Hand-over note: visit to a contract cleaner, shopping centres and hospitals

They can't find night staff. They want a driverless scrubber-dryer that washes hard indoor floors and leaves them dry enough to walk on, in bends too. It must pick up crumbs and paper scraps in the same pass, so that nobody sweeps first. We expect to sell 300 a year.

What they asked for:
- 1,500 m² an hour at walking pace, 1 m/s.
- Two hours on a charge at an everyday draw of 700 W. The system is 24 V.
- It charges itself on their docks: 29 V, 50 A, two contacts 42 mm apart, 172 mm above the floor and 130 mm right of the machine's middle.
- At least 30 L of clean water and 25 L of dirty water, measured to the brim.
- At most 1,000 mm long and 1,250 mm high. It must pass 800 mm doorways.
- At most 150 kg dry, for their van's tail lift.
- It drives over 7 degree ramps between halls with both tanks full. It needn't scrub on them.
- It works among visitors and near stairs, so it must stop for both. Anyone beside it must be able to stop it by hand. Stop buttons to IEC 60947-5-5.
- One person can push a dead machine out of the way.
- Cleaners fill, empty and rinse it every day without tools.

Money: the price they'll accept leaves us about 9,000 euros factory cost, and 120,000 euros for all the tooling together.

Our side: we're a sheet-metal and assembly shop. We have two welders, and they're booked most of the week, so keep their share of each machine small.

---

**What the area and the ramp ask**

At 1 m/s, 1,500 m² an hour needs 1,500 / 3,600 = 0.42 m of new floor per pass. With 50 mm of overlap and some loss in turns, I want a scrub path of 0.5 m.

The heaviest case is a ramp with both tanks full: 139 kg dry, 38 L clean and 28 L dirty, 205 kg in all. At 7 degrees the slope takes 205 x 9.81 x sin 7° = 245 N, and rolling at 2% takes 40 N. On 170 mm wheels that is 285 x 0.085 / 2 = 12.1 N m each.

**Two small discs, because of the length**

One 500 mm disc would have to lie between the front castor and the squeegee's lift, together with the litter tray and its ramp. The castor sweeps 68 mm, tray and ramp take 96 mm, and the lift begins 45 mm ahead of the drive axle, so castor and axle would stand at least 68 + 96 + 500 + 45 = 709 mm apart. I have them at 495 mm, and the machine is about 880 mm long with the squeegee swung. The single disc would bring it to about 1,090 mm, over the limit.

Two 250 mm discs at 126 mm each side of the middle scrub a path of 502 mm, but for a 2 mm strip where they nearly meet. They turn opposite ways, so their drag doesn't steer the machine. Ahead of them two side brushes sweep 700 mm and flick litter up a rubber ramp into a shallow steel tray.

**Water in the middle, dirty above clean**

With the tanks side by side, 38 kg of clean water would sit about 107 mm off the middle and shift the centre of mass by 38 x 107 / 177 = 23 mm toward one wheel. Stacked tanks keep it central, and the height limit allows them. The dirty tank goes on top, so its strainer lifts straight out under the lid. The clean tank is filled through a slanted neck at the rear. The price is a high centre of mass.

**Pressing the discs without ballast**

Everyday scrubbing needs about 25 kg on the discs, and stubborn dirt 45 kg. The head weighs about 17 kg. Another 28 kg of ballast would make the machine 167 kg dry, too heavy for the tail lift. A self-locking actuator presses instead.

A rigid rod would unload the brushes in every dip, so it presses through a spring of 13.6 N/mm. Squeezed 20.5 mm, this adds 279 N, or 28 kg. Its pin floats in slots, and at 25 kg the head can still sink 4 mm. Four parallel links keep the head level over a 50 mm lift.

At 45 kg, with friction of 0.3 and a mean tuft radius of 96 mm, each disc needs 22.5 x 9.81 x 0.3 x 0.096 = 6.4 N m. The gearmotors are rated at 8 N m. The actuator's 750 N covers both the spring and the head's 167 N.

**A squeegee that follows bends**

The blade is 665 mm wide, 82 mm beyond the discs on each side. It trails from a pin on the axle line and swings 10 degrees each way against two centring springs. Slots in its lift levers let it follow the floor. To raise about 5 kg at 220 mm, through an 82 mm lever, takes some 130 N of the actuator's 500 N. Two hand knobs in open slots let the beam pull free if it catches.

**Drive in the wheels**

Inboard gearmotors of the discs' size are 192 mm long. Two end to end need 384 mm, and the rails stand 374 mm apart. Servo hub motors leave that space to the squeegee lift. They give 15 N m rated against the 12.1 N m needed, and at 760 degrees a second they run 1.13 m/s.

With two thirds of the full weight on them, each shaft carries 670 N at 33 mm: 22,100 / 361 mm³ = 61 MPa at rest. C45 yields at about 340 MPa, but jolts and the shoulder's notch still have to be reckoned in. The castor is rated for 100 kg. On the way down a ramp it carries 205 / 3 + 242 / 9.81 = 93 kg, and more in braking, so a stronger one must be fitted. Each motor has a spring-applied brake and a hand lever that frees it for pushing. A released brake also opens the stop circuit.

**Frame: weld low, bolt high**

The chassis takes the wheel loads, so it is welded from laser-cut steel of 4 and 5 mm. Above it a welded tower would use up the welders. Side frames and shelves are 3 mm sheet, cut, bent and screwed into self-clinching nuts, with windows in the side frames to save mass. The scrub head, the squeegee's plates and most cover brackets are stainless. Pins and bushes are turned, and the squeegee beam is milled from aluminium plate.

**Covers and tanks from simple tools**

Injection moulds for shells this size would use up the 120,000 euros on a few pieces. The 14 covers are vacuum-formed from ABS on simple tools and trimmed on a router. Formed sheet has no bosses, so brackets and screw lugs are bonded behind it, with slots to set the seams.

The tanks are rotomoulded polyethylene. Suction of 0.12 bar loads the dirty tank's roof with about 0.012 x 415 x 366 = 1,820 N, so four hollow columns prop roof against floor and the wall is 8 mm. The clean tank has 6 mm.

**Power, stopping and seeing**

A bought 24 V, 75 Ah lithium iron phosphate pack gives 1,800 / 700 = 2.57 h. With 60 Ah it would be 2.06 h, a margin that ageing uses up. Eight prismatic cells of 75 to 80 Ah, each about 130 x 37 x 171 mm, stack to 130 x 342 x 148 mm. In a case of 175 x 380 x 165 mm, which passes between the side frames, that leaves room for the socket and the protection board. Stop buttons on top and at the rear, and a contact edge round the bumper, open two channels: one drops the contactor, the other disables the wheel driver. Lidar, cameras and ultrasonic sensors watch for people. Four drop sensors watch for stairs; the front pair sees the floor 1,000 mm ahead of the castor. I estimate 810 mm to stop at a tyre friction of 0.25.

**Hoses and cables that move**

The water line makes a loop ahead of the spray bar to take up the head's stroke. A stretch hose follows the squeegee. The motor leads to the head have slack. Three circuit boards and the computer stand in a dry bay ahead of the tanks, behind a rubber dam and a seal under the lid's seam.

**Building and servicing it**

The coated chassis gets its wheels, castor, scrub head and squeegee lift from below, then pump, blower, electrics and battery table from above. Frames and shelves follow, and the tanks slide in from behind. Covers go on next, then the battery, the lid and the side panels; brushes, side skirts and squeegee come last.

Side skirts pull off their magnets for brushes and litter tray. The battery leaves through a rear door after six screws, once the stretch hose is off.

**Check against the brief**

- Speed: met, up to 1.13 m/s.
- Area: to be tested. 0.45 m x 1 m/s is 1,620 m² an hour, which leaves 7% for turns and emptying. At the pump's full 1.5 L/min the dirty tank's 22 L are reached in 15 minutes, so the water must be metered lower.
- Two hours at 700 W: to be tested. A new pack gives 2.57 h, counted at 24 V, and still two hours when it has aged to 1,400 / 1,800 = 78% of its capacity. At full brush pressure the machine draws about 900 W and lasts 2 h with a new pack.
- Dock: contacts match in place, voltage and current. The raised squeegee reaches over 100 mm behind them, so the buyer's drawing must show that the dock clears it, before a test.
- Tanks: met, 38 L and 28 L to the brim. The full switch stops work at 22 L, so the dirty tank is emptied before the clean one is used up.
- Size: met, about 880 mm long, 700 mm wide for 800 mm doorways and 1,096 mm high.
- Dry mass: not shown yet. About 139 kg leaves 11 kg, to be confirmed on the scales.
- Ramp: torque met, but a stronger castor must be fitted. Grip on wet tread, for climbing and for stopping on the way down, is to be tested. On the way down, with the centre of mass about 460 mm up and the castor trailing by 30 mm, 245 x 460 / (495 - 30) = 242 N of load shifts from the drive wheels to the castor. At a friction of 0.2 they then hold only (205 x 9.81 x 2/3 - 242) x 0.2 = 220 N against the slope's 245 N, and a full machine slides. So their tread is soft rubber with fine sipes, and the controller keeps to 0.3 m/s on ramps. Holding alone takes a friction of 0.23 on the wet ramp, and stopping takes more; the test must show that the tread has it.
- Drying and litter pick-up: to be tested, above all in tight bends, since the rear skirt leaves the squeegee only 10 degrees of swing. If bends stay wet, the skirt must be cut back and the stop pin's slot in the trailing arm lengthened. The tray holds only 0.3 L, and must grow if one run fills it.
- Stopping for people and stairs: to be tested. Their sensors act through software, outside the stop channels; a risk assessment must settle whether safety-rated ones are needed. At a friction of 0.2 the stop grows to about 950 mm, which leaves little. Near stairs, marked on its map, it drives at half speed, which at least halves the stop and costs some area.
- Stop buttons: met, with bought units to the standard. The top one is 1.1 m up and 0.35 m in from the sides, within arm's reach.
- Pushing by one person: to be tested. Without power the discs may stay pressed: 45 x 9.81 x 0.3 = 132 N of drag, plus 40 N of rolling. If that is too much, the head needs a hand release.
- Daily care without tools: met, by drain hoses, filler cap and thumb screws.
- Cost: not costed. Formed covers, rotomoulded tanks, bolted sheet and bought drives serve it; quotes must come in for both the 9,000 and the 120,000 euros.
- Welders: share not timed. Each machine has 39 welded-on pieces, whose hours must be worked out.

Two weak spots remain. The machine is tall on a 450 mm track; I estimate that it tips sideways at about 18 degrees, still to be tested. It takes ramps straight and slows down in bends: the controller keeps the sideways acceleration under 1 m/s², a third of the 9.81 x tan 18° = 3.2 m/s² that would tip it, until the tilt test gives the final limit. And the boards have no hatch: side panels, hood and front shell must come off to reach them.

The speed limits are settings of the controller and have no shape in the model below. Tread and limits must be proved before the machine is released.

design.py (build123d, millimetres) builds the pieces and their assembly, and ends with product, the parts list, where each made piece names the folder of its shop programs. Its other words: bodies: what moves as one, the first standing still; joins: how the copies of a body hold; joints: a tree, each at 0 in the pose drawn; stops: copies that meet at the end of a range; loops: pins that close a linkage; followers: pushed along until they touch; rolls: how it runs on the floor; springs: their two ends; cables: drawn only; order: each copy with the way it comes from, and how far; show: about six seconds of the product at work; along: threaded on before the wire is fixed; carries: the load of its use; yearly: how many are made in a year; spec: the ratings, loads, sizes and flows of such a product; drives: what moves each axis. Part 1 of 6:

FILE: design.py
"""Autonomous floor scrubber-dryer. It drives toward -x; its left side is -y."""
import functools
import math

from build123d import *


# ---- Skin. Control rows from the floor up: z, front x, rear x, half width, fullness at the front and at the rear
TOWER = ((90, -341, 333, 295, 5.2, 6), (240, -342, 328, 291, 5.2, 6), (390, -342, 321, 284, 4.7, 5.6),
         (540, -335, 306, 271, 3.9, 5.4), (690, -324, 293, 255, 3.1, 5.4), (820, -314, 278, 239, 2.9, 5.6),
         (910, -305, 266, 226, 2.8, 5.8), (970, -297, 250, 215, 2.6, 5.4), (1015, -291, 245, 207, 2.5, 5.2),
         (1040, -275, 240, 201, 2.5, 5), (1056, -236, 165, 190, 2.5, 3.6), (1070, -192, 75, 170, 2.5, 2.9),
         (1077, -132, 10, 100, 2.2, 2.2), (1079, -72, -32, 25, 2, 2), (1079, -20, -68, -40, 2, 2))
SKIRT_PLAN = (-367, 349, 306, 5.1, 6)
SKIRT = (*((z, *SKIRT_PLAN) for z in (-135, -60, 15, 90, 160, 190, 202, 211)),
         (220, -357, 339, 298, 4.9, 6), (229, -345, 330, 292, 4.9, 6), *((z, -342, 328, 290, 4.9, 6) for z in (240, 255, 275, 300)))
SIDE_BOW = 0.025                          # the sides are slightly crowned in plan
WALL, GAP = 3, 1.5                        # formed covers and the seams between them
GLUE = 0.1                                # bond line behind a cover
SKIRT_TOP, TOWER_FOOT = 236, 239
# Seams in side view: corner points (x, z), and the radius that rounds them
BELT = (((-420, 601), (-200, 770), (-30, 852), (360, 987)), 400)
FRONT_SEAM = (((-140, 200), (-113, 590), (0, 863), (128, 1100)), 1000)
REAR_SEAM = (((122, 200), (138, 335), (192, 452), (262, 520), (247, 830), (210, 1000)), 100)
WAIST_SEAM = (((-200, 486), (195, 486), (330, 613)), 20)
BUMPER_SEAM = (((-187, 0), (-187, 199), (-160, 199), (-160, 260)), 4)
SKIRT_SEAM = (((153, 0), (136, 207), (124, 216), (124, 260)), 6)
SKIRT_HEM = (((-220, 58), (-140, 58), (-70, 28), (220, 28)), 60)
REAR_HEM = (((100, 24), (250, 24), (250, 112), (272, 146), (400, 146)), 12)
LIDAR_SLOT = (((-400, 223), (-305, 223), (-195, 238)), 200)
BUMPER_HEM = 58
LID_FRONT, LID_HALF, LID_R = -241, 168, 130
LID_SEAL, LID_SEAL_T, LID_SEAL_END = (12, -8), 2, 40      # its lap under the hood and under the lid
HINGE_X, HINGE_Y, HINGE_PITCH, LEAF_T, PIN_OFF, LID_OPEN, LID_NOTCH_X, LID_POST_Y = 70, 48, (32, 15), 4, {-1: 6, 1: 8}, 85, -30, 118
LID_PLATE, LID_BED, LID_ARM_W, LID_ARM_X = (152, 32), 0.2, 20, (-30, -100, -160, -212)     # the frame under the lid, its least bond line, and the bends and tips of its arms
SCOOP_TOP, SCOOP_KNEE, SCOOP_END, SCOOP_DEPTH = 912, 868, 700, 21
SCOOP_HALF, SCOOP_TAPER, SCOOP_BLEND = 116, 0.14, 42
CAMERA_Z, CAMERA_WINDOW = 956, (52, 24)
DEPTH_Z, DEPTH_WINDOW = 893, (72, 12)
STRIP_Z, STRIP_H, STRIP_END = 175, 24, -243
EDGE_Z, EDGE_H, EDGE_OUT = 64, 24, 12
SLASH = ((28, 498), (46, 556), (112, 688), (158, 764), (222, 846), (230, 838), (169, 757), (130, 676), (73, 548), (38, 494))
SLASH_CLIPS = ((122, 652), (224, 826))
SLASH_BEVEL, BEVEL_SLOPE, BEVEL_SPAN = (-0.6, 1.7, 2, -0.6), 0.2, (-2, 16)      # its depth at each corner of the slot's rear edge; it runs out at both ends
SIDE_STRIP, SIDE_STRIP_T = ((16, 489), (48, 489), (145, 648), (182, 752), (241, 816), (240, 845), (218, 858), (100, 692), (34, 560)), 2
SONAR_Z, SONAR_Y, CORNER_SONAR_X, SIDE_SONAR_X, SONAR_D, TWIN_PITCH = 520, 125, -222, -13, 16, 22
START_X, STOP_X, LAMP_X, BUTTON_HOLE, LAMP_HOLE = -160, -78, -256, 22.5, 12.2
CONTACT_BLOCK, STOP_DEPTH = (40, 30, 28.5), 45              # behind a 22 mm stop button to IEC 60947-5-5
SCREEN_X, SCREEN_WINDOW = 176, (68, 120)
# Side panel screws: x, z, and the way their lugs run to the cover that carries them
PANEL_SCREWS = ((8, 843, (-1, 0, 0)), (-63, 663, (-1, 0, 0)), (-105, 498, (-1, 0, 0)), (-106, 472, (-1, 0, 0)),
                (193, 476, (0, 0, -1)), (171, 908, (-0.2, 0, 1)))
LUG, LUG_HOLE_AT = (50, 16, 8), 17
SIDE_EDGE = ((-183, 50), (-140, 48), (-72, 20), (150, 17), (148, 41), (-70, 45), (-135, 71), (-183, 76))
EDGE_END, SIDE_EDGE_T = -186, 5
HANDLE_D, HANDLE_WALL, HANDLE_HALF, HANDLE_R, HANDLE_RISE = 20, 2, 145, 60, 26
HANDLE_START, HANDLE_REACH = 8, 191

# ---- Shop sizes
BEND_R = {1.5: 2, 2: 2.5, 3: 4, 4: 5, 5: 7}           # inside radius for each sheet
CLEAR = {3: 3.4, 4: 4.5, 5: 5.5, 6: 6.6, 8: 9}        # clearance hole for each screw
CLINCH = {4: 5.4, 5: 6.4, 6: 8.7}                     # hole for each self-clinching nut
FOAM_T, FOAM_SET = 10, 7                              # closed-cell foam, and what it is squeezed to
MAGNET_D, BRACKET_W, END_BRACKET_W, BRACKET_T = 12, 30, 18, 2
FOOT_T = 3                                            # mounting feet of the bought units

# ---- Chassis
DECK_TOP, DECK_T, DECK_FRONT, DECK_REAR, DECK_HALF, DECK_R = 204, 4, -350, 330, 288, 135
DECK_UNDER = DECK_TOP - DECK_T
PLATE = 5                                 # rails, ears, links and yoke
RAIL_Y, CROSS_X, CROSS_LOW, BRACE_W = 187, (-205, 145), 92, 40
AXLE_X, WHEEL_D, WHEEL_W, TRACK = 200, 170, 50, 450
AXLE_D, AXLE_FLATS, AXLE_L = 16, 12, 30
BRAKE_LEVER_L, BRAKE_LEVER_RISE, BRAKE_THROW, BRAKE_KNOB = 130, 18, 10, (16, 40)
BRAKE_SWITCH_AT, BRAKE_SWITCH, BRAKE_SWITCH_HOLES_AT, PLUNGER_TRAVEL, RAIL_TAIL = 105, (26, 12, 54), (30, 48), 3, (300, 138)
CASTER_X, CASTER_H, CASTER_D, CASTER_TRAIL, CASTER_HOLES = -295, 102, 75, 30, (70, 52)
SWEEP_X, SWEEP_Y, SWEEP_D, SWEEP_FACE, SWEEP_TOP = -252, 213, 274, 83, 56
SWEEP_MOTOR_PCD, SWEEP_BRUSH_PCD, SWEEP_HUB_D, SWEEP_HUB_T = 35, 38, 58, 8
PIN_D, CLEVIS_PIN_D, BUSH_D, BUSH_FLANGE, BUSH_GAP, PIN_PLAY, CLEVIS_GAP = 10, 8, 14, 4, 4.5, 0.9, 21.6
PIN_GRIP, CLEVIS_GRIP = 2 * PLATE + BUSH_GAP + PIN_PLAY, 2 * PLATE + CLEVIS_GAP + PIN_PLAY
STAY_W, STAY_Z, STAY_PITCH, STAY_GAP, STRIKE_W, POT_D, DOOR_STAYS_X = 50, 90, 82, 15, 24, 10, (-85, 88)

# ---- Scrub head
DISC_Y, DISC_D, DISC_BACK, HUB_TOP = 126, 250, (30, 46), 54
HEAD_TOP, HEAD_T, HEAD_HALF, HEAD_L, HEAD_LIFT = 66, 4, 259, 200, 50
SCRUB_MOTOR_H, SCRUB_MOTOR_PCD, DISC_PCD, SCRUB_SHAFT_D, KEY_W, KEY_TOP = 192, 65, 72, 15, 5, 9.8
LINK_X, LINK_RUN, LINK_Z, LINK_W = -185, 120, (115, 160), 26
LINK_L, LINK_DIP = math.hypot(LINK_RUN, HEAD_LIFT / 2), math.degrees(math.atan2(HEAD_LIFT / 2, LINK_RUN))
LINK_Y = RAIL_Y - BUSH_GAP - PLATE        # inner face
ACTUATOR_DEAD, ROD_END = 115, 10          # closed length less the stroke, and the rod beyond its eye
# The rod presses the head down through a spring, while its pin floats in slots: 13.6 N/mm x 20.5 mm and the head's 17 kg make 45 kg on the discs.
# At the top of the slots 19 kg are left; at the everyday 25 kg the head can still sink 4 mm into a dip.
# The rod's potentiometer sets that squeeze, counted from where the discs touch and their current rises. At its end switch the pin is still 2 mm off the slots' ends
HEAD_STROKE, HEAD_FLOAT, HEAD_GIVE = 80, 19, 13
HEAD_SPRING_D, HEAD_SPRING_WIRE, HEAD_SPRING_COILS, HEAD_SPRING_L, HEAD_SPRING_FREE = 32, 4, 7.5, 66, 86.5
SEAT_WASHER, LIFT_EAR_GAP = (21, 34, 3), 35           # ISO 7092 size 20: it slips over the rod's end, and the spring holds it against the pin
GUIDE_W, GUIDE_NECK, GUIDE_TAPER = 22, 14, 8
HEAD_PIN_GRIP = 2 * PLATE + LIFT_EAR_GAP + PIN_PLAY
HEAD_EYE_Z, HEAD_RETRACT = HEAD_TOP + HEAD_SPRING_L + SEAT_WASHER[2] + CLEVIS_PIN_D / 2, HEAD_LIFT + HEAD_FLOAT
HEAD_MAST_Z = HEAD_EYE_Z + ACTUATOR_DEAD + HEAD_STROKE + HEAD_RETRACT
SPRAY_X, SPRAY_Y, BLADE_T, STRAP_T, SPLASH_SCREW_Z, SPLASH_SET = -82, 95, 3, 1.5, 41, 8
SPRAY_INLET, WATER_LOOP_X = (-20, 40, 27), -150       # the bar's tail points forward, into a loop of hose that takes up the head's stroke
# The debris tray rides on the head. Its lip fills the gap between the side brushes; litter leaves their tips at 1.7 m/s, and needs 1.4 m/s to clear the sill
BIN_FRONT, BIN_BACK, BIN_HALF, BIN_FLOOR, BIN_MAGNET_T = -180, -124, 94, 20, 4
BIN_SILL, BIN_SIDE, BIN_H, BIN_GRIP_Y, BIN_GRIP_W, BIN_GRIP_H = 11, 30, 40, 280, 22, 37
LIP_TIP, LIP_LAND, LIP_HALF, LIP_FLARE = -220, 13, SWEEP_Y - SWEEP_D / 2, 15
# The tray's cradle is hinged to the head and runs on two glides under its own weight. They can rise 18 mm: 11 for squashed and worn tufts, and 7 for a step
CRADLE_HALF, CRADLE_T, HEAD_TONGUE, GLIDE_AT, GLIDE_D = 85, 3, 16, (-160, 55), 40
CRADLE_PIVOT, CRADLE_ARM_Y, CRADLE_TAIL, CRADLE_TILT, CRADLE_UNDER = (50, 82), 72.5, 49, 5, BIN_FLOOR - CRADLE_T

YOKE_X, YOKE_Z, YOKE_UNDER, YOKE_HALF, YOKE_SPAN = 172, 78, 36, 63, (155, 300)
# The slots let the blades sink 24 mm behind the crest of a ramp and rise 29 mm at its foot, under the squeegee's own weight
YOKE_EYE, YOKE_STROKE, YOKE_FLOAT, YOKE_GIVE = (192, 160), 25, 8, 10
LEVER_GAP = 40                            # as the blades sink, the levers pass either side of the actuator's tube
LEVER_PIN_GRIP = 2 * PLATE + LEVER_GAP + PIN_PLAY
YOKE_ANCHOR = (YOKE_EYE[0] + ACTUATOR_DEAD + YOKE_STROKE, YOKE_EYE[1])
SWING_X, SWING, STOP_PIN_R, SPRING_X, SPRING_Z, SPRING_D, SPRING_WIRE = 200, 10, 84, 250, 72, 14, 1.6
SPRING_L, SPRING_FREE, SPRING_COILS, PEG_D = YOKE_HALF - 1.5 * PLATE, 70, 16, 8
BEAM_TOP, BEAM_T, BEAM_HALF, BLADE_HOLE_DEPTH, ARM_T = 45, 20, 290, 12, 6
BLADE_FOLD = 3                            # under way the blades fold back, and the beam sinks this far onto its castors
TRAILER_H = BEAM_TOP - BLADE_FOLD
REAR_ARC, FRONT_ARC = (-163, 577), (-467, 835)        # centre x and radius of the beam's two faces
REAR_SCREWS_AT, FRONT_SCREWS_AT = (-25, -15, -4, 4, 15, 25), (-16, -7, 7, 16)
PORT_X, PORT_D, KNOB_AT, TRAILER_AT, TRAILER_D, TRAILER_TRAIL = 391, 30, (388, 70), (450, 110), 30, 11
TRAILER_ARM_W, TRAILER_ARM_UNDER, TRAILER_SCREWS_X, TRAILER_STEM_L = 28, 72, (372, 392), 50   # two nuts on each stem set the fold of the blades
ROLLER_AT, ROLLER_D, ROLLER_H, ROLLER_LIFT = (333, 272), 52, 22, 4
ROLLER_SPOKES, ROLLER_EYE_D, ROLLER_EYE_PCD = 6, 12, 32

# ---- Tower frame, tanks and equipment
FRAME_T, FRAME_SPAN, FRAME_FOOT_Y, FRAME_LEAN, FRAME_TOP = 3, (-140, 190), 255, 5, 924
FRAME_MID = sum(FRAME_SPAN) / 2
LOWER_SHELF, UPPER_SHELF, BULKHEAD_X, BULKHEAD_HALF = 420, 685, -210, 185
BRIDGE_FRONT, BRIDGE_KNEE, RAMP_L = 134, 174, 59
TANK_FRONT, TANK_WALL, TANK_R, TANK_EDGE_R, TANK_ROOM, TANK_PLAY = -155, 6, 60, 12, 10, 1
CLEAN_TANK, DIRTY_TANK = (LOWER_SHELF, 660, 272), (UPPER_SHELF, 912, 240)   # floor, roof, rear wall: 38 L and 28 L to the brim
DIRTY_FRONT, DIRTY_WALL, HOSE_RECESS_D = -175, 8, 52
KISS_OFFS, KISS_OFF_D, KISS_OFF_WAIST = [(x, s * y) for x, y in ((-38, 128), (80, 62)) for s in (-1, 1)], 44, 32   # they prop roof against floor under 0.12 bar of vacuum
SUMP_Y, SUMP, SUMP_R, SUMP_BLEND = 48, (66, 76, 20), 14, 4
TANK_BEVEL = (140, 143, 72)               # off the rear left corner, for the stop button's contact block
LOW_LEVEL, FULL_LEVEL = (105, 455), (-62, 850)         # y, z: the switches trip with 5 L of clean water left, and at 22 L of dirty water, below the inlet
FLUTE_D, FLUTE_DEPTH, FLUTES_X = 80, 4, (-10, 145)
# The dirty tank's mouth lies under the middle of the top lid, so that its cover and the strainer lift straight out
MOUTH_X, MOUTH_D, KEY_NOTCH_D, GASKET_BORE, GASKET_D, TANK_LID, TANK_LID_PCD, TANK_LID_T = -38, 150, 8, 162, 182, (188, 188, 60), 194, 6
STRAINER_D, STRAINER_DEPTH, STRAINER_RIM_D, INLET_WALL = 146, 120, 160, 3
# The clean tank's neck slants up through the rear shell. Its lip lies above the roof, and the air leaves over the water that is poured in
NECK_AT, NECK_RISE, NECK_D, NECK_L, NECK_EDGE_R, NECK_BLEND, FILLER_D = (336, -81, 689), 45, 110, 170, 8, 4, 90
NECK_ROOM, COLLAR_W = 3, 16
HOSE_BORE, HOSE_D, SPIGOT_HOLE, SPIGOT_BORE, SEAL_HOLE, INSERT_D = 32, 38, 32, 25, 23, 8
SPIGOT_IN, SNAP_AT, SNAP, BEAD = 22, 15, 0.4, 0.6      # a groove for the fitting inside the tank, and a bead for the hose outside
HOSE_TAIL, INLET_REACH, DRAIN_REACH = 25, 33, 54       # the rear spigots reach through the shell, so that the hoses are clipped on outside it
INLET_SPAN = (MOUTH_X + MOUTH_D / 2 - DIRTY_TANK[2], INLET_REACH + HOSE_TAIL)
SUCTION_PORT, DIRTY_DRAIN, CLEAN_DRAIN = (0, 878), (SUMP_Y, 699), (-50, 454)   # y, z on the rear walls
HOLDERS_AT, HOLDER_OUT, DRAIN_LOOP = ((110, 880), (4, 700)), 28, (356, 445)       # the hoses' mouths stand above the brims of their tanks; x, z of the loop
BLOWER_X, BLOWER_FEET_R, AIR_PORT_AT, EXHAUST_AT, FEED_AT = -178, 82, (-132, 105), (-57, 51), (65, -190)
FILTER_AT, FILTER_TAILS, FILTER_PITCH, PUMP_HEAD = (2, -240), 28, 60, 50          # the filter hangs under the deck, behind the left door
# The pack slides out level, over the rear skirt and through a door of its own, and leaves its plug behind
BATTERY, BATTERY_PAD, BATTERY_X, BATTERY_FLOOR, BATTERY_ROOM = (175, 380, 165), (40, 120, 4), 205, SKIRT_TOP + 2, 3
BATTERY_FRONT, BATTERY_BACK, TRAY_REAR, TRAY_HALF, TRAY_WALL_HALF = BATTERY_X - BATTERY[0] / 2, BATTERY_X + BATTERY[0] / 2, 316, 224, 115
PLUG_AT, PLUG_NOSE, PLUG_PITCH, TERMINAL_PITCH = (60, 370), (62, 22, 14), 80, 20
BATTERY_DOOR_HALF, BATTERY_DOOR_TOP, BATTERY_STOP_Y, DOOR_LUG_Y = 196, 423, 125, 168
PUMP_AT, VALVE_AT, DRIVER_AT, CONTACTOR_AT, FUSE_AT, GUARD_AT, LIDAR_X = (-150, -140), (-88, -50), (-150, 135), (82, 100), (82, -100), (-15, 215), -298
MOTOR_FUSE_AT, LOGIC_FUSE_AT = (55, 225), (92, 225)
FUSE_BOX_AT, FUSE_BOX_SIZE, FUSE_BOX_FEET, FUSE_STAND_X = (-157, -115, 924), (36, 46, 44), (0, 29), -181     # under the top lid
ISOLATOR_AT, CHARGER_AT, REAR_STOP_AT, REAR_SONAR_AT = (-130, 172), (130, 172), (-125, 931), (170, 520)   # y, z
# The drop sensors look out through the straight part of the lidar's slot and under the rear skirt. They see the floor in the wheels' tracks 1,000 mm ahead of the castor
# and, over the raised squeegee, 520 mm behind the axle. With 0.1 s of delay, 45 kg on the discs and a tyre friction of 0.25, a stop takes 810 mm from 1.13 m/s, and 80 mm from the 0.3 m/s of reversing
FRONT_DROP_AT, FRONT_DROP_SPLAY, REAR_DROP_AT, REAR_DROP_SPLAY = (-277, 170), 3, (298, 165), 10
FRONT_DROP, REAR_DROP = (14, 42), (19, 50)                  # dip of the beam, and its place up the bracket's leg
DROP_CASE, DROP_PITCH, COMPUTER_AT = (28, 10, 14), 18, (90, 492)
DECK_GROMMETS, SHELF_GROMMETS, GROMMET_HOLE = ((-262, -130), (-262, 130), (76, 162), (82, -42), (82, 42)), ((-270, -50), (-270, 50)), (32, 64, 50)
# Boards on the bulkhead: length, height, centre y and z, and each connector's place on the board
BOARD_T, STANDOFF_H, STUD_POST = 1.6, 10, (-13, -36)
POWER_BOARD = (150, 96, -85, 496, {"J1": (0, -17), "J2": (0, -38), "J3": (-48, -28), "J4": (44, -41), "J5": (48, 39), "J6": (-30, 40), "J7": (-66, 5), "J8": (-52, 40), "J9": (-14, 40),
                                   "J10": (68, 20), "J11": (56, -41), "J12": (26, 41), "J13": (-27, -18)})
MOTOR_BOARD = (150, 100, -85, 606, {"J1": (42, -28), "J2": (-16, -40), "J3": (-48, -40), "J4": (16, -40), "J5": (-38, 41), "J6": (-56, 41), "J7": (-20, 41), "J8": (-2, 41),
                                    "J9": (22, 41), "J10": (46, 41), "J11": (-66, 6), "J12": (58, -41), "J13": (29, -12), "J14": (56, 16)})
CONTROL_BOARD = (120, 80, 85, 606, {"J1": (41, -33), "J2": (52, 2), "J3": (24.5, -33), "J4": (13, -33), "J5": (0, -33), "J6": (-13, -33), "J7": (-54, 9), "J8": (-54, -9),
                                    "J9": (-42, 33), "J10": (-14, 33), "J11": (-27, -33), "J12": (-40, -33), "J13": (-28, 33), "J14": (0, 33), "J15": (16, 33)})
MOTOR_SIGNALS = "VALVE SWEEP_R SWEEP_L PUMP BLOWER SCRUB_R SCRUB_L SQUEEGEE_DOWN SQUEEGEE_UP HEAD_DOWN HEAD_UP AMPS_R RETURN_R AMPS_L RETURN_L GND"   # the cores of the ribbon between them

UP, DOWN, FORE, AFT, LEFT, RIGHT = (0, 0, 1), (0, 0, -1), (-1, 0, 0), (1, 0, 0), (0, -1, 0), (0, 1, 0)
ABOVE, BELOW, AHEAD, BEHIND = (0, 1), (0, -1), (-1, 0), (1, 0)
SIDES = (-1, 1)
STANDING = (Align.CENTER, Align.CENTER, Align.MIN)
HANGING = (Align.CENTER, Align.CENTER, Align.MAX)
# The ways in which the belt leaves the nose and the tail, and the front seam the top
BELT_WAY, TAIL_WAY, SEAM_WAY = (Vector(b[0] - a[0], 0, b[1] - a[1]).normalized() for a, b in (BELT[0][1::-1], BELT[0][2:], FRONT_SEAM[0][2:]))


# ==== The skin
@functools.cache
def plan(rows, s):
    """The section at s, on the cubic B-spline that the rows control."""
    k = max(min(int(s), len(rows) - 4), 0)
    t = s - k
    weights = ((1 - t) ** 3, 3 * t ** 3 - 6 * t * t + 4, -3 * t ** 3 + 3 * t * t + 3 * t + 1, t ** 3)
    return [sum(w * v for w, v in zip(weights, column)) / 6 for column in zip(*rows[k:k + 4])]


def ease(value, start, end):
    t = min(max((value - start) / (end - start), 0), 1)
    return t * t * (3 - 2 * t)


def skin_point(rows, s, angle):
    """The point of the section s at that angle from the rear, with the hood's scoop sunk in."""
    z, front, rear, half, full_front, full_rear = plan(rows, s)
    c, n = math.cos(angle), math.sin(angle)
    full = full_front if c < 0 else full_rear
    reach = (abs(c) ** full + abs(n) ** full) ** (-1 / full)
    x, y = (front + rear) / 2 + (rear - front) / 2 * reach * c, half * reach * n * (1 - SIDE_BOW * (reach * c) ** 2)
    if c < 0:
        rim = SCOOP_HALF - SCOOP_TAPER * (SCOOP_TOP - z)
        x += SCOOP_DEPTH * ease(z, SCOOP_TOP, SCOOP_KNEE) * ease(z, SCOOP_END, SCOOP_KNEE) * ease(abs(y), rim, rim - SCOOP_BLEND)
    return Vector(x, y, z)


def skin_normal(rows, s, angle, step=1e-3):
    around = skin_point(rows, s, angle + step) - skin_point(rows, s, angle - step)
    return around.cross(skin_point(rows, s + step, angle) - skin_point(rows, s - step, angle)).normalized()


def last_true(test, low, high):
    for _ in range(36):
        middle = (low + high) / 2
        low, high = (middle, high) if test(middle) else (low, middle)
    return low


@functools.cache
def level(rows, z):
    return last_true(lambda s: plan(rows, s)[0] < z, -1, len(rows) - 3)


def on_skin(start, way, inset=0.0, rows=TOWER):
    """The tangent plane where a line from start leaves the skin, sunk by inset: z points out, x lies level."""
    def polar(point):
        s = level(rows, point.Z)
        _, front, rear, half, _, _ = plan(rows, s)
        along = (2 * point.X - front - rear) / (rear - front)
        return s, math.atan2(point.Y / half / (1 - SIDE_BOW * along ** 2), along)

    def inside(point):
        s, angle = polar(point)
        centre = Vector(sum(plan(rows, s)[1:3]) / 2, 0, point.Z)
        return point.Z < plan(rows, len(rows) - 3)[0] and (point - centre).length < (skin_point(rows, s, angle) - centre).length

    start, way = Vector(start), Vector(way)
    s, angle = polar(start + way * last_true(lambda t: inside(start + way * t), 0, 800))
    normal = skin_normal(rows, s, angle)
    return Plane(skin_point(rows, s, angle) - normal * inset, x_dir=Vector(UP).cross(normal), z_dir=normal)


def on_side(x, z, side, inset=0.0, rows=TOWER):
    return on_skin((x, 0, z), (0, side, 0), inset, rows)


def on_end(y, z, end, inset=0.0, rows=TOWER):
    return on_skin((0, y, z), (end, 0, 0), inset, rows)


def on_top(x, y=0, inset=0.0):
    return on_skin((x, y, 950), UP, inset)


def on_seam(y, inset=0.0):
    """Where the front seam crosses the top."""
    return on_skin((FRONT_SEAM[0][2][0], y, FRONT_SEAM[0][2][1]), SEAM_WAY, inset)


def seated(plane, width, height, rows=TOWER, gap=GLUE / 2, rocks=False):
    """The plane moved until a pad of that size lies one gap under the cover; if it rocks, both of its ends do."""
    spots = [(u * width / 2, v * height / 2, -20) for u in (*SIDES, -0.6, 0.6) for v in SIDES]
    corners = [on_skin(plane.from_local_coords(spot), plane.z_dir, WALL + gap, rows).origin for spot in spots]
    if rocks:
        along = corners[2] + corners[3] - corners[0] - corners[1]
        plane = Plane(plane.origin, x_dir=along, z_dir=along.cross(corners[1] + corners[3] - corners[0] - corners[2]))
    return plane.offset(min((corner - plane.origin).dot(plane.z_dir) for corner in corners))


def lofted(rows, inset, stations, count, crowd=0.0):
    """The solid under the skin, inset by that much. Crowd gathers the points of each section at the front."""
    angles = [t + crowd * math.sin(t) for t in (2 * math.pi * j / count for j in range(count))]
    rings = []
    for s in stations:
        points = [skin_point(rows, s, a) - skin_normal(rows, s, a) * inset for a in angles]
        if s in (stations[0], stations[-1]):
            points = [Vector(p.X, p.Y, points[0].Z) for p in points]
        rings.append(Wire([Edge.make_spline(points, periodic=True, parameters=list(range(count + 1)))]))
    return Solid.make_loft(rings)


def spread(first, last, steps):
    return [first + (last - first) * i / steps for i in range(steps)]


@functools.cache
def tower_body(inset):
    return lofted(TOWER, inset, [level(TOWER, z) for z in range(100, 1001, 50)], 56)


@functools.cache
def hood_body(inset, rows=TOWER):
    heights = [*range(570, 820, 20), 825, 838, *range(848, 930, 8), 938, 950, 965, 980]
    return lofted(rows, inset, [level(TOWER, z) for z in heights] + spread(6.6, 11, 17), 80, 0.45)


@functools.cache
def crown_body(inset):
    return lofted(TOWER, inset, spread(3.2, 9, 24) + spread(9, 12, 15) + [12], 56)


@functools.cache
def skirt_body(inset, rows=SKIRT):
    return lofted(rows, inset, [level(SKIRT, z) for z in (*range(-12, 180, 12), 179, 187, 193, *range(198, 243, 4), 248, 256, 266, 276)], 56)


def chords(line, radius):
    """A polyline with its corners swept round in chords of 3 degrees, as the router trims them."""
    points = [line[0]]
    for a, corner, b in zip(line, line[1:], line[2:]):
        turn = (corner - a).get_angle(b - corner)
        back, on = ((p - corner).normalized() * radius * math.tan(math.radians(turn / 2)) for p in (a, b))
        steps = math.ceil(turn / 3)
        points += [corner + back * (1 - k / steps) ** 2 + on * (k / steps) ** 2 for k in range(steps + 1)]
    return points + [line[-1]]


def zone(seam, toward, gap=GAP / 2):
    """In side view, all that lies on one side of a seam."""
    points, radius = seam
    line = [Vector(p) + Vector(toward) * gap for p in points]
    far = Vector(toward) * 1200
    with BuildSketch(mode=Mode.PRIVATE) as sketch:
        with BuildLine():
            if radius < 50:
                FilletPolyline(*line, radius=radius)
            else:
                Polyline(*chords(line, radius))
            Polyline(line[-1], line[-1] + far, line[0] + far, line[0])
        make_face()
    return sketch.sketch


def band(low, high):
    with BuildSketch(mode=Mode.PRIVATE) as sketch:
        with Locations((0, (low + high) / 2)):
            Rectangle(1000, high - low)
    return sketch.sketch


def panel(body, zones, side=0, inset=0.0, wall=WALL):
    """The part of the skin that all zones share, one wall thick: on the left (-1), on the right (1) or right across."""
    with BuildPart(mode=Mode.PRIVATE) as part:
        with BuildSketch(Plane.XZ):
            add(zones[0])
            for other in zones[1:]:
                add(other, mode=Mode.INTERSECT)
        extrude(amount=400, dir=(0, side or 1, 0), both=not side)
        add(body(inset), mode=Mode.INTERSECT)
        add(body(inset + wall), mode=Mode.SUBTRACT)
    return part.part


# ==== Features that many pieces share
def seat(point, way=UP):
    return Location(Plane(point, z_dir=way))


def ring_of(diameter, count, first=0):
    return [Rot(0, 0, first + 360 * k / count) * Pos(diameter / 2, 0, 0) for k in range(count)]


def across(y, thickness, side=1):
    """The place of a plate drawn in side view, with its inner face that far from the middle."""
    return Pos(0, side * (y + thickness / 2), 0)


def holes(places, diameter, depth=16):
    """Holes along -z of each place, from just above it."""
    with Locations(*[place * Pos(0, 0, 1) for place in places]):
        Cylinder(diameter / 2, depth + 1, align=HANGING, mode=Mode.SUBTRACT)


def rod(diameter, start, end, mode=Mode.ADD):
    run = Vector(end) - Vector(start)
    with Locations(seat(start, run)):
        Cylinder(diameter / 2, run.length, align=STANDING, mode=mode)


def block(xs, ys, zs, mode=Mode.ADD):
    with Locations((sum(xs) / 2, sum(ys) / 2, sum(zs) / 2)):
        Box(*(abs(b - a) for a, b in (xs, ys, zs)), mode=mode)


def outline(points, radius=0):
    with BuildSketch(mode=Mode.PRIVATE) as sketch:
        with BuildLine():
            Polyline(*points, close=True)
        make_face()
        if radius:
            fillet(sketch.vertices(), radius)
    return sketch.sketch


def turned(*profile):
    """A body of revolution about z, from points (radius, z)."""
    revolve(Plane.XZ * outline(profile), Axis.Z)


def strip(centre_line, thickness):
    """The section of a bent sheet, from the corner points of its centre line."""
    line = [Vector(p) for p in centre_line]
    ways = [(b - a).normalized() for a, b in zip(line, line[1:])]
    pairs = list(zip([ways[0], *ways], [*ways, ways[-1]]))
    mitres = [Vector(UP).cross(a + b) * (thickness / 2 / (1 + a.dot(b))) for a, b in pairs]
    with BuildSketch(mode=Mode.PRIVATE) as sketch:
        add(outline([p - m for p, m in zip(line, mitres)] + [p + m for p, m in zip(line, mitres)][::-1]))
        for corner, mitre, (a, b) in list(zip(line, mitres, pairs))[1:-1]:
            inward = mitre * math.copysign(1, a.cross(b).Z)
            fillet(sketch.vertices().sort_by_distance(corner + inward)[0], BEND_R[thickness])
            fillet(sketch.vertices().sort_by_distance(corner - inward)[0], BEND_R[thickness] + thickness)
    return sketch.sketch


def side_plate(points, bores=(), radius=3, slots=()):
    """A flat plate drawn in side view about y = 0, with holes (x, z, diameter) and slots for a clevis pin (x, z, travel each way, angle)."""
    with BuildPart() as part:
        with BuildSketch(Plane.XZ):
            add(outline(points, radius))
            for x, z, diameter in bores:
                with Locations((x, z)):
                    Circle(diameter / 2, mode=Mode.SUBTRACT)
            for x, z, travel, angle in slots:
                with Locations((x, z)):
                    SlotOverall(2 * travel + CLEVIS_PIN_D, CLEVIS_PIN_D + 0.3, angle, mode=Mode.SUBTRACT)
        extrude(amount=PLATE / 2, both=True)
    return part.part


def frame_y(z):
    """Inner face of the leaning side frames."""
    return FRAME_FOOT_Y - (z - DECK_TOP) * math.tan(math.radians(FRAME_LEAN))


# ==== Places of fittings and fasteners. A screw's place is under its head, with the shank along -z
def bracket_place(skin, lean, height, rows=TOWER, width=BRACKET_W):
    """The heel of an angle bracket whose leg lies against the cover; x points out."""
    out, tilt = Vector(skin.z_dir.X, skin.z_dir.Y, 0).normalized(), math.radians(lean)
    pad = seated(Plane(skin.origin, x_dir=skin.x_dir, z_dir=out * math.cos(tilt) + Vector(UP) * math.sin(tilt)), width, 22, rows)
    return Location(Plane(pad.origin + (out * math.tan(tilt) - Vector(UP)) * (pad.origin.Z - height), x_dir=out, z_dir=UP))


def lug_place(screw, toward):
    """A lug under a cover's screw, with x along it toward the cover that it is bonded to."""
    def along(plane):
        return (Vector(toward) - plane.z_dir * plane.z_dir.dot(Vector(toward))).normalized()

    middle = on_skin(screw.origin + along(screw) * LUG_HOLE_AT - screw.z_dir * 20, screw.z_dir)
    return Location(seated(Plane(middle.origin, x_dir=along(middle), z_dir=middle.z_dir), *LUG[:2], rocks=True))


def outside(place, rows=TOWER):
    """The place moved out along its z to the face of the cover."""
    way = Plane(place).z_dir
    return place * Pos(0, 0, (on_skin(place.position - way * 10, way, -0.05, rows).origin - place.position).dot(way))


def on_deck(x, y, up=0):
    return Pos(x, y, DECK_TOP + up)


def on_bulkhead(y, z):
    return Location(Plane((BULKHEAD_X, y, z), x_dir=LEFT, z_dir=FORE))


def on_arc(arc, angle, out, z):
    """A place that far outside a face of the squeegee beam, pointing away from the arc's centre."""
    return Pos(arc[0], 0, z) * Rot(0, 0, angle) * Location(Plane.YZ.offset(arc[1] + out))


def board_holes(board):
    return [Pos(u * (board[0] / 2 - 5), v * (board[1] / 2 - 5)) for u in SIDES for v in SIDES] + ([Pos(STUD_POST)] if board is POWER_BOARD else [])


FLIP = Rot(180, 0, 0)
PAD_Z, SKIRT_PAD_Z, PANEL_PAD_Z = 17, -11, 46
SLOT_PLAY, FORK_W = 3, 7.6                # each way, in the foot of a bracket or tank stop
PANEL_LEAN, FOOT_LEAN, FLANK_LEAN, NOSE_LEAN, END_LEAN = 2, 3, 9, 5, 6
SKIRT_REACH, LONG_REACH, SHORT_REACH, NOSE_REACH, STOP_REACH = 37, 49, 26, 94, 15      # heel to screw
BUMPER_BRACKETS = [bracket_place(p, 0, DECK_TOP, SKIRT) for s in SIDES for p in (on_end(s * 125, 186, -1, rows=SKIRT), on_side(-210, 186, s, rows=SKIRT))]
TAIL_BRACKETS = [bracket_place(p, 0, DECK_TOP, SKIRT) for s in SIDES for p in (on_end(s * 60, 186, 1, rows=SKIRT), on_side(214, 186, s, rows=SKIRT))]
SKIRT_BRACKETS = BUMPER_BRACKETS + TAIL_BRACKETS
PANEL_BRACKETS = [bracket_place(on_side(x, DECK_TOP + PANEL_PAD_Z, s), PANEL_LEAN, DECK_TOP) for s in SIDES for x in (-50, 55)]
# Stays hang from the deck. They back the bumper and the rear skirt with buffers, and hold the side skirts, which pull off as doors, with magnets
DOOR_STRIKES = [Location(seated(on_side(x, STAY_Z, s, rows=SKIRT), STRIKE_W, STRIKE_W, SKIRT)) for s in SIDES for x in DOOR_STAYS_X]
DOOR_STAYS = [p * Pos(0, 0, -STRAP_T - STAY_GAP) for p in DOOR_STRIKES]
BUMPER_STAYS = [Location(p) for s in SIDES for p in (on_end(s * 125, STAY_Z, -1, WALL + STAY_GAP, SKIRT), on_side(-220, STAY_Z, s, WALL + STAY_GAP, SKIRT))]
BUFFER_STAYS = BUMPER_STAYS + [Location(on_side(208, STAY_Z, s, WALL + STAY_GAP, SKIRT)) for s in SIDES]
STAY_HOLES = [Pos(0, 0), Pos(0, STAY_PITCH)]
DOOR_MAGNETS = [stay * hole for stay in DOOR_STAYS for hole in STAY_HOLES]
FOOT_BRACKETS = [bracket_place(on_end(s * 125, LOWER_SHELF + PAD_Z, -1), FOOT_LEAN, LOWER_SHELF) for s in SIDES]
FLANK_BRACKETS = [bracket_place(on_side(x, z + PAD_Z, s), FLANK_LEAN, z) for x, z in ((-175, UPPER_SHELF), (FRAME_MID - 110, FRAME_TOP)) for s in SIDES]
NOSE_BRACKETS = [bracket_place(on_end(s * 78, UPPER_SHELF + PAD_Z, -1), NOSE_LEAN, UPPER_SHELF) for s in SIDES]
REAR_BRACKETS = [bracket_place(on_end(s * y, z + PAD_Z, 1), END_LEAN, z, width=END_BRACKET_W) for y, z in ((125, LOWER_SHELF), (160, UPPER_SHELF)) for s in SIDES]
TANK_STOPS = [place for (z, _, rear), front, y in ((CLEAN_TANK, TANK_FRONT, 20), (DIRTY_TANK, DIRTY_FRONT, -20))
              for place in (Pos(front - TANK_PLAY, 60, z), Pos(rear + TANK_PLAY, y, z) * Rot(0, 0, 180))]
SKIRT_SCREWS = [p * Pos(-SKIRT_REACH, 0, BRACKET_T) for p in SKIRT_BRACKETS]
PANEL_FOOT_SCREWS = [p * Pos(-STOP_REACH, 0, -DECK_T) * FLIP for p in PANEL_BRACKETS]
# The front shell and the hood each slide under two shoulder screws, and are fixed by two screws in plain sight at their flanks
FLANK_SCREWS = [p * Pos(-LONG_REACH, 0, BRACKET_T) for p in FLANK_BRACKETS]
FOOT_STUDS, NOSE_STUDS = ([p * Pos(-reach, 0) for p in brackets] for brackets, reach in ((FOOT_BRACKETS, LONG_REACH), (NOSE_BRACKETS, NOSE_REACH)))
REAR_BRACKET_SCREWS = [p * Pos(-SHORT_REACH, 0, BRACKET_T) for p in REAR_BRACKETS]
LEG_HOLE = Rot(0, -END_LEAN, 0) * seat((0, 0, PAD_Z), AFT)
REAR_SHELL_SCREWS = [outside(p * LEG_HOLE) for p in REAR_BRACKETS]
STOP_SCREWS = [p * Pos(-STOP_REACH, 0, BRACKET_T) for p in TANK_STOPS]
LUGS = ([lug_place(on_side(x, z, s), toward) for x, z, toward in PANEL_SCREWS for s in SIDES]
        + [lug_place(on_end(s * y, z, 1), toward) for y, z, toward in ((60, 964, DOWN), (DOOR_LUG_Y, BATTERY_DOOR_TOP - 9, UP)) for s in SIDES])
LUG_INSERTS = [p * Pos(-LUG_HOLE_AT, 0, 0) for p in LUGS]
COVER_SCREWS = [outside(p) for p in LUG_INSERTS]

SONARS = [Location(on_end(s * y, z, end)) for y, z, end in ((SONAR_Y, SONAR_Z, -1), (*REAR_SONAR_AT, 1)) for s in SIDES]
TWIN_SONARS = [Location(on_side(x, SONAR_Z - 9, s)) for x in (CORNER_SONAR_X, SIDE_SONAR_X) for s in SIDES]
TWIN_CASE = (22, 44, 13)
TWIN_CASES = [Location(seated(Plane(p), *TWIN_CASE[:2])) for p in TWIN_SONARS]
TWIN_EYES = [Pos(0, s * TWIN_PITCH / 2) for s in SIDES]
START, TOP_STOP, LAMP, REAR_STOP = (Location(p) for p in (on_top(START_X), on_top(STOP_X), on_top(LAMP_X), on_end(*REAR_STOP_AT, 1)))
STOP_BUTTONS = [TOP_STOP, REAR_STOP]
ISOLATOR, CHARGER = (Location(on_end(*at, 1, rows=SKIRT)) for at in (ISOLATOR_AT, CHARGER_AT))
BUTTON_NUTS = [Location(seated(Plane(p), 20, 20, rows)) * FLIP for p, rows in ((START, TOWER), (TOP_STOP, TOWER), (REAR_STOP, TOWER), (ISOLATOR, SKIRT))]
CHARGER_SCREWS = [Location(seated(Plane(CHARGER * Pos(s * 36, 0, 0)), 7, 7, SKIRT)) * FLIP for s in SIDES]
# The two hinges hide under the lid, whose tail dips into the tower as it opens
LID_FRAME = Location(seated(on_top(HINGE_X - HINGE_PITCH[1]), *LID_PLATE, gap=LID_BED))
HINGE_SEAT = LID_FRAME * Pos(0, -HINGE_PITCH[1], -PLATE) * Rot(0, 180, 0)
HINGE_AXIS = HINGE_SEAT * Pos(0, 0, PIN_OFF[1])
POST_SEAT = HINGE_AXIS * Rot(-90, 0, 0) * Pos(0, 0, -PIN_OFF[-1])
HINGES = [Pos(0, s * HINGE_Y) for s in SIDES]
LEAF_HOLES = {side: [Pos(u * HINGE_PITCH[0] / 2, side * HINGE_PITCH[1], LEAF_T) for u in SIDES] for side in SIDES}
HINGE_SCREWS = [at * face * p for face, side in ((HINGE_SEAT, 1), (POST_SEAT, -1)) for at in HINGES for p in LEAF_HOLES[side]]
LID_BUFFERS = [Pos(STOP_X, s * LID_POST_Y, round(on_top(STOP_X, LID_POST_Y, WALL).origin.Z - STAY_GAP, 1)) for s in SIDES]
SCREEN = Location(seated(on_top(SCREEN_X), SCREEN_WINDOW[1] + 10, SCREEN_WINDOW[0] + 8).offset(-0.5))
SCREEN_SCREWS = [SCREEN * Pos(s * 25, 0, -14 - BRACKET_T) * FLIP for s in SIDES]
CAMERA_PANE = Location(Plane(on_end(0, CAMERA_Z, -1).origin, x_dir=LEFT, z_dir=FORE))
DEPTH_PANE = Location(Plane(on_end(0, DEPTH_Z, -1).origin, x_dir=LEFT, z_dir=BELT_WAY))
CAMERA, DEPTH_CAMERA = CAMERA_PANE * Pos(0, 0, -20), DEPTH_PANE * Pos(0, 0, -34)      # their backs
CAMERA_SCREWS = [p * Pos(s * 22.5, 0, -BRACKET_T) * FLIP for p in (CAMERA, DEPTH_CAMERA) for s in SIDES]
MAST_X = -246
MAST_SCREWS = [Pos(BULKHEAD_X - 13, s * 35, UPPER_SHELF + BRACKET_T) for s in SIDES]

WHEELS = [Location(Plane((AXLE_X, s * (RAIL_Y + PLATE), WHEEL_D / 2), x_dir=AFT, z_dir=(0, s, 0))) for s in SIDES]
BRAKE_LEVERS = [wheel * Rot(0, 0, -s * BRAKE_LEVER_RISE) for wheel, s in zip(WHEELS, SIDES)]
BRAKE_SWITCHES = [Pos(AXLE_X, 0, WHEEL_D / 2) * Rot(0, -BRAKE_LEVER_RISE, 0) * Pos(BRAKE_SWITCH_AT, 0, BRAKE_KNOB[0] / 2) * across(RAIL_Y + PLATE, BRAKE_SWITCH[1], s) for s in SIDES]
BRAKE_SWITCH_SCREWS = [switch * seat((0, s * BRAKE_SWITCH[1] / 2, z), (0, s, 0)) for switch, s in zip(BRAKE_SWITCHES, SIDES) for z in BRAKE_SWITCH_HOLES_AT]
CASTER = Pos(CASTER_X, 0, 0)
CASTER_BOLTS = [seat((CASTER_X + u * CASTER_HOLES[0] / 2, v * CASTER_HOLES[1] / 2, CASTER_H - 3), DOWN) for u in SIDES for v in SIDES]
SWEEPERS = [Pos(SWEEP_X, s * SWEEP_Y, 0) for s in SIDES]
SWEEP_MOTOR_HOLES = [p * Pos(0, 0, SWEEP_FACE - FRAME_T) * FLIP for p in ring_of(SWEEP_MOTOR_PCD, 4, 45)]
SWEEP_PINS, SWEEP_MAGNETS = ([p * Pos(0, 0, SWEEP_TOP + SWEEP_HUB_T) for p in ring_of(SWEEP_BRUSH_PCD, 2, first)] for first in (90, 0))
SWEEP_BRACKET_HOLES = [Pos(52, v * 10, DECK_TOP) for v in SIDES]
GLIDES = [seat((GLIDE_AT[0], s * GLIDE_AT[1], CRADLE_UNDER), DOWN) for s in SIDES]
BIN_MAGNETS = [seat((BIN_BACK, s * 40, BIN_FLOOR + BIN_H / 2 + 2), AFT) for s in SIDES]
LIP_SECTION = ((LIP_TIP, 1), (LIP_TIP + 2, 1), *((BIN_FRONT - ahead, z) for ahead, z in (
    (LIP_LAND + 5, CRADLE_UNDER - 2), (3, CRADLE_UNDER - 2), (3, CRADLE_UNDER), (LIP_LAND, CRADLE_UNDER), (LIP_LAND, BIN_FLOOR), (1, BIN_FLOOR),
    (1, BIN_FLOOR + BIN_SILL + 1), (4, BIN_FLOOR + BIN_SILL + 1))))
DISCS = [Pos(0, s * DISC_Y, 0) for s in SIDES]
SCRUB_MOTOR_HOLES = [p * Pos(0, 0, HEAD_TOP - HEAD_T) * FLIP for p in ring_of(SCRUB_MOTOR_PCD, 4, 45)]
DISC_PINS, DISC_MAGNETS = ([p * Pos(0, 0, HUB_TOP) for p in ring_of(DISC_PCD, 3, first)] for first in (30, 90))
SPLASH_SIDES = [Rot(0, 0, 180), Rot(0, 0, 0)]
SPLASH_HOLES = [seat((x, HEAD_HALF + BLADE_T + STRAP_T, SPLASH_SCREW_Z), RIGHT) for x in (-70, 0, 70)]
LINKS = [Pos(LINK_X, 0, z) * across(LINK_Y, PLATE, s) * Rot(0, LINK_DIP, 0) for s in SIDES for z in LINK_Z]
LINK_ENDS = [(LINK_X + LINK_RUN, s, z - HEAD_LIFT / 2) for s in SIDES for z in LINK_Z]

CRADLE_BUSHES = [Location(Plane((CRADLE_PIVOT[0], s * CRADLE_ARM_Y, CRADLE_PIVOT[1]), x_dir=DOWN, z_dir=(0, -s, 0))) for s in SIDES]
BUSHES = ([seat((LINK_X, s * (LINK_Y + PLATE), z), (0, s, 0)) for s in SIDES for z in LINK_Z] + [seat((x, s * LINK_Y, z), (0, -s, 0)) for x, s, z in LINK_ENDS]
          + [seat((YOKE_X, s * YOKE_HALF, YOKE_Z), (0, s, 0)) for s in SIDES] + [Pos(SWING_X + r, 0, YOKE_UNDER + PLATE) for r in (0, STOP_PIN_R)] + CRADLE_BUSHES)
PINS = ([seat((LINK_X, s * (RAIL_Y + PLATE), z), (0, s, 0)) for s in SIDES for z in LINK_Z] + [seat((x, s * (LINK_Y + PLATE + PIN_PLAY / 2), z), (0, s, 0)) for x, s, z in LINK_ENDS]
        + [seat((YOKE_X, s * (YOKE_HALF + BUSH_GAP + PLATE), YOKE_Z), (0, s, 0)) for s in SIDES] + [Pos(SWING_X + r, 0, BEAM_TOP + ARM_T + 0.2) for r in (0, STOP_PIN_R)]
        + [p * Pos(0, 0, BUSH_GAP + PLATE) for p in CRADLE_BUSHES])
CLEVIS_PINS = [seat((x, -CLEVIS_GAP / 2 - PLATE, z), LEFT) for x, z in ((0, HEAD_MAST_Z), YOKE_ANCHOR)]
HEAD_PIN = seat((0, -LIFT_EAR_GAP / 2 - PLATE, HEAD_EYE_Z), LEFT)
LEVER_PIN = seat((YOKE_EYE[0], -LEVER_GAP / 2 - PLATE, YOKE_EYE[1]), LEFT)
HEAD_ACTUATOR, YOKE_ACTUATOR = Pos(0, 0, HEAD_MAST_Z), Pos(YOKE_ANCHOR[0], 0, YOKE_ANCHOR[1]) * Rot(0, 90, 0)
REAR_BLADE_SCREWS = [on_arc(REAR_ARC, a, BLADE_T + STRAP_T, BEAM_TOP - BEAM_T / 2) for a in REAR_SCREWS_AT]
FRONT_BLADE_SCREWS = [on_arc(FRONT_ARC, a, -BLADE_T - STRAP_T, BEAM_TOP - BEAM_T / 2) * FLIP for a in FRONT_SCREWS_AT]
KNOBS, ROLLERS, TRAILERS = ([Pos(x, s * y, z) for s in SIDES] for x, y, z in ((*KNOB_AT, BEAM_TOP + ARM_T), (*ROLLER_AT, BEAM_TOP), (*TRAILER_AT, BLADE_FOLD)))
TRAILER_SCREWS = [Pos(x, 0, BEAM_TOP + HEAD_T) for x in TRAILER_SCREWS_X]
TRAILER_ARMS = [Pos(0, s * TRAILER_AT[1]) for s in SIDES]
SEAL_SPAN = [centre + math.sqrt(radius ** 2 - y ** 2) for (centre, radius), y in ((FRONT_ARC, BEAM_HALF), (REAR_ARC, BEAM_HALF + BLADE_T))]
SEAL_SCREWS = [seat((sum(SEAL_SPAN) / 2, s * (BEAM_HALF + BLADE_T), BEAM_TOP - BEAM_T / 2), (0, s, 0)) for s in SIDES]

FRAME_SIDES = [Pos(2 * FRAME_MID, 0, 0) * Rot(0, 0, 180), Pos(0, 0, 0)]
FRAME_FEET = [on_deck(FRAME_MID + u * x, FRAME_FOOT_Y + 20, FRAME_T) for u in SIDES for x in (110, 150)]
FRAME_HOLES = [Pos(FRAME_MID + x, frame_y(z - 20), z - 20) * Rot(FRAME_LEAN - 90, 0, 0) * Pos(0, 0, FRAME_T) for z in (LOWER_SHELF, UPPER_SHELF) for x in (-140, 0, 140)]
BULKHEAD_SCREWS = [Pos(BULKHEAD_X - 13, s * 172, z) for z in (LOWER_SHELF + BRACKET_T, UPPER_SHELF) for s in SIDES]
TANK_PADS = [Pos(FRAME_MID + u * 75, frame_y(z), z) * Rot(FRAME_LEAN - 90, 0, 0) for z in (637, 890) for u in SIDES]
BRIDGE_SCREWS = [Pos(FRAME_MID + x, s * 174, FRAME_TOP + PLATE) for s in SIDES for x in (0, 125)]
RAMP = Pos(BRIDGE_KNEE, 0, FRAME_TOP + PLATE) * Rot(0, -HANDLE_RISE, 0)               # the bridge's rising face
STAND_SCREWS = [RAMP * Pos(35, s * 25, -PLATE) * FLIP for s in SIDES]
BATTERY_SCREWS = [on_deck(x, s * (TRAY_HALF - 11), up) for x, up in ((BATTERY_X + 50, FRAME_T + BRACKET_T), (BATTERY_FRONT + 20, FRAME_T)) for s in SIDES]
BATTERY_PLUG, BATTERY_CUSHION = (Location(Plane((BATTERY_FRONT - FOAM_SET, *at), x_dir=way, z_dir=AFT)) for at, way in ((PLUG_AT, RIGHT), ((0, BATTERY_FLOOR + 35), UP)))
PLUG_SCREWS = [BATTERY_PLUG * Pos(s * PLUG_PITCH / 2, 0, -FRAME_T) * FLIP for s in SIDES]
BATTERY_STOPS = [Pos(0, s * BATTERY_STOP_Y) for s in SIDES]
BATTERY_STOP_FOOT = Pos(BATTERY_BACK + STOP_REACH, 0, BATTERY_FLOOR + BRACKET_T)
BATTERY_STOP_LEG = (Pos(on_end(BATTERY_STOP_Y + BRACKET_W / 2, BATTERY_FLOOR + PAD_Z, 1, WALL + GLUE).origin.X, 0, BATTERY_FLOOR + PAD_Z)
                    * Rot(0, -PANEL_LEAN, 0) * seat((0, 0, 0), AFT))
DOOR_SCREWS = [outside(stop * BATTERY_STOP_LEG) * Pos(0, 0, GLUE / 2) for stop in BATTERY_STOPS]
FILTER = Pos(*FILTER_AT, DECK_UNDER)
FILTER_PORTS = [Pos(s * FILTER_TAILS / 2, 0, 24) for s in SIDES]
FILTER_HOLES = [Pos(s * FILTER_PITCH / 2, 0, DECK_T) for s in SIDES]
FUSE_BOX = Pos(FUSE_BOX_AT)
FUSE_BOX_SCREWS = [FUSE_BOX * Pos(0, s * FUSE_BOX_FEET[1], FOOT_T) for s in SIDES]
FUSE_STAND_SCREWS = [Pos(FUSE_STAND_X - 15, FUSE_BOX_AT[1] + s * 22, UPPER_SHELF + FRAME_T) for s in SIDES]
BLOWER_MOUNTS = [on_deck(BLOWER_X, 0) * p for p in ring_of(2 * BLOWER_FEET_R, 3)]
UNIT_FEET = {"pump": (PUMP_AT, (0, 32)), "valve": (VALVE_AT, (0, 22)), "driver": (DRIVER_AT, (70, 0)), "contactor": (CONTACTOR_AT, (0, 28)),
             "fuse": (FUSE_AT, (0, 30)), "guard": (GUARD_AT, (44, 0)), "lidar": ((LIDAR_X, 0), (0, 45)),
             "motor fuse": (MOTOR_FUSE_AT, (0, 30)), "logic fuse": (LOGIC_FUSE_AT, (0, 30))}
UNIT_SCREWS = [on_deck(x + s * u, y + s * v, FOOT_T) for (x, y), (u, v) in UNIT_FEET.values() for s in SIDES]
DROP_BRACKETS = ([on_deck(FRONT_DROP_AT[0], s * FRONT_DROP_AT[1]) * Rot(0, 0, 180 - s * FRONT_DROP_SPLAY) for s in SIDES]
                 + [Pos(REAR_DROP_AT[0], s * REAR_DROP_AT[1], DECK_UNDER) * Rot(0, 0, 180 + s * REAR_DROP_SPLAY) * FLIP for s in SIDES])
DROP_FACES = [Rot(0, dip, 0) * Location(Plane((x, 0, leg), x_dir=RIGHT, z_dir=way)) for (dip, leg), x, way in ((FRONT_DROP, 0, AFT), (REAR_DROP, -BRACKET_T, FORE))]
DROP_SENSORS = [bracket * DROP_FACES[k // 2] for k, bracket in enumerate(DROP_BRACKETS)]
DROP_FEET = [Pos(-15, s * 8, BRACKET_T) for s in SIDES]
DROP_HOLES = [Pos(s * DROP_PITCH / 2, 0, -BRACKET_T) * FLIP for s in SIDES]
DROP_SCREWS = [bracket * p for bracket in DROP_BRACKETS for p in DROP_FEET]
COMPUTER_SCREWS = [on_bulkhead(*COMPUTER_AT) * Pos(u * 64, 0, FOOT_T) for u in SIDES]
BOARD_POSTS = [on_bulkhead(*board[2:4]) * p for board in (POWER_BOARD, MOTOR_BOARD, CONTROL_BOARD) for p in board_holes(board)]
BOARD_LIFT = Pos(0, 0, STANDOFF_H - BRACKET_T)
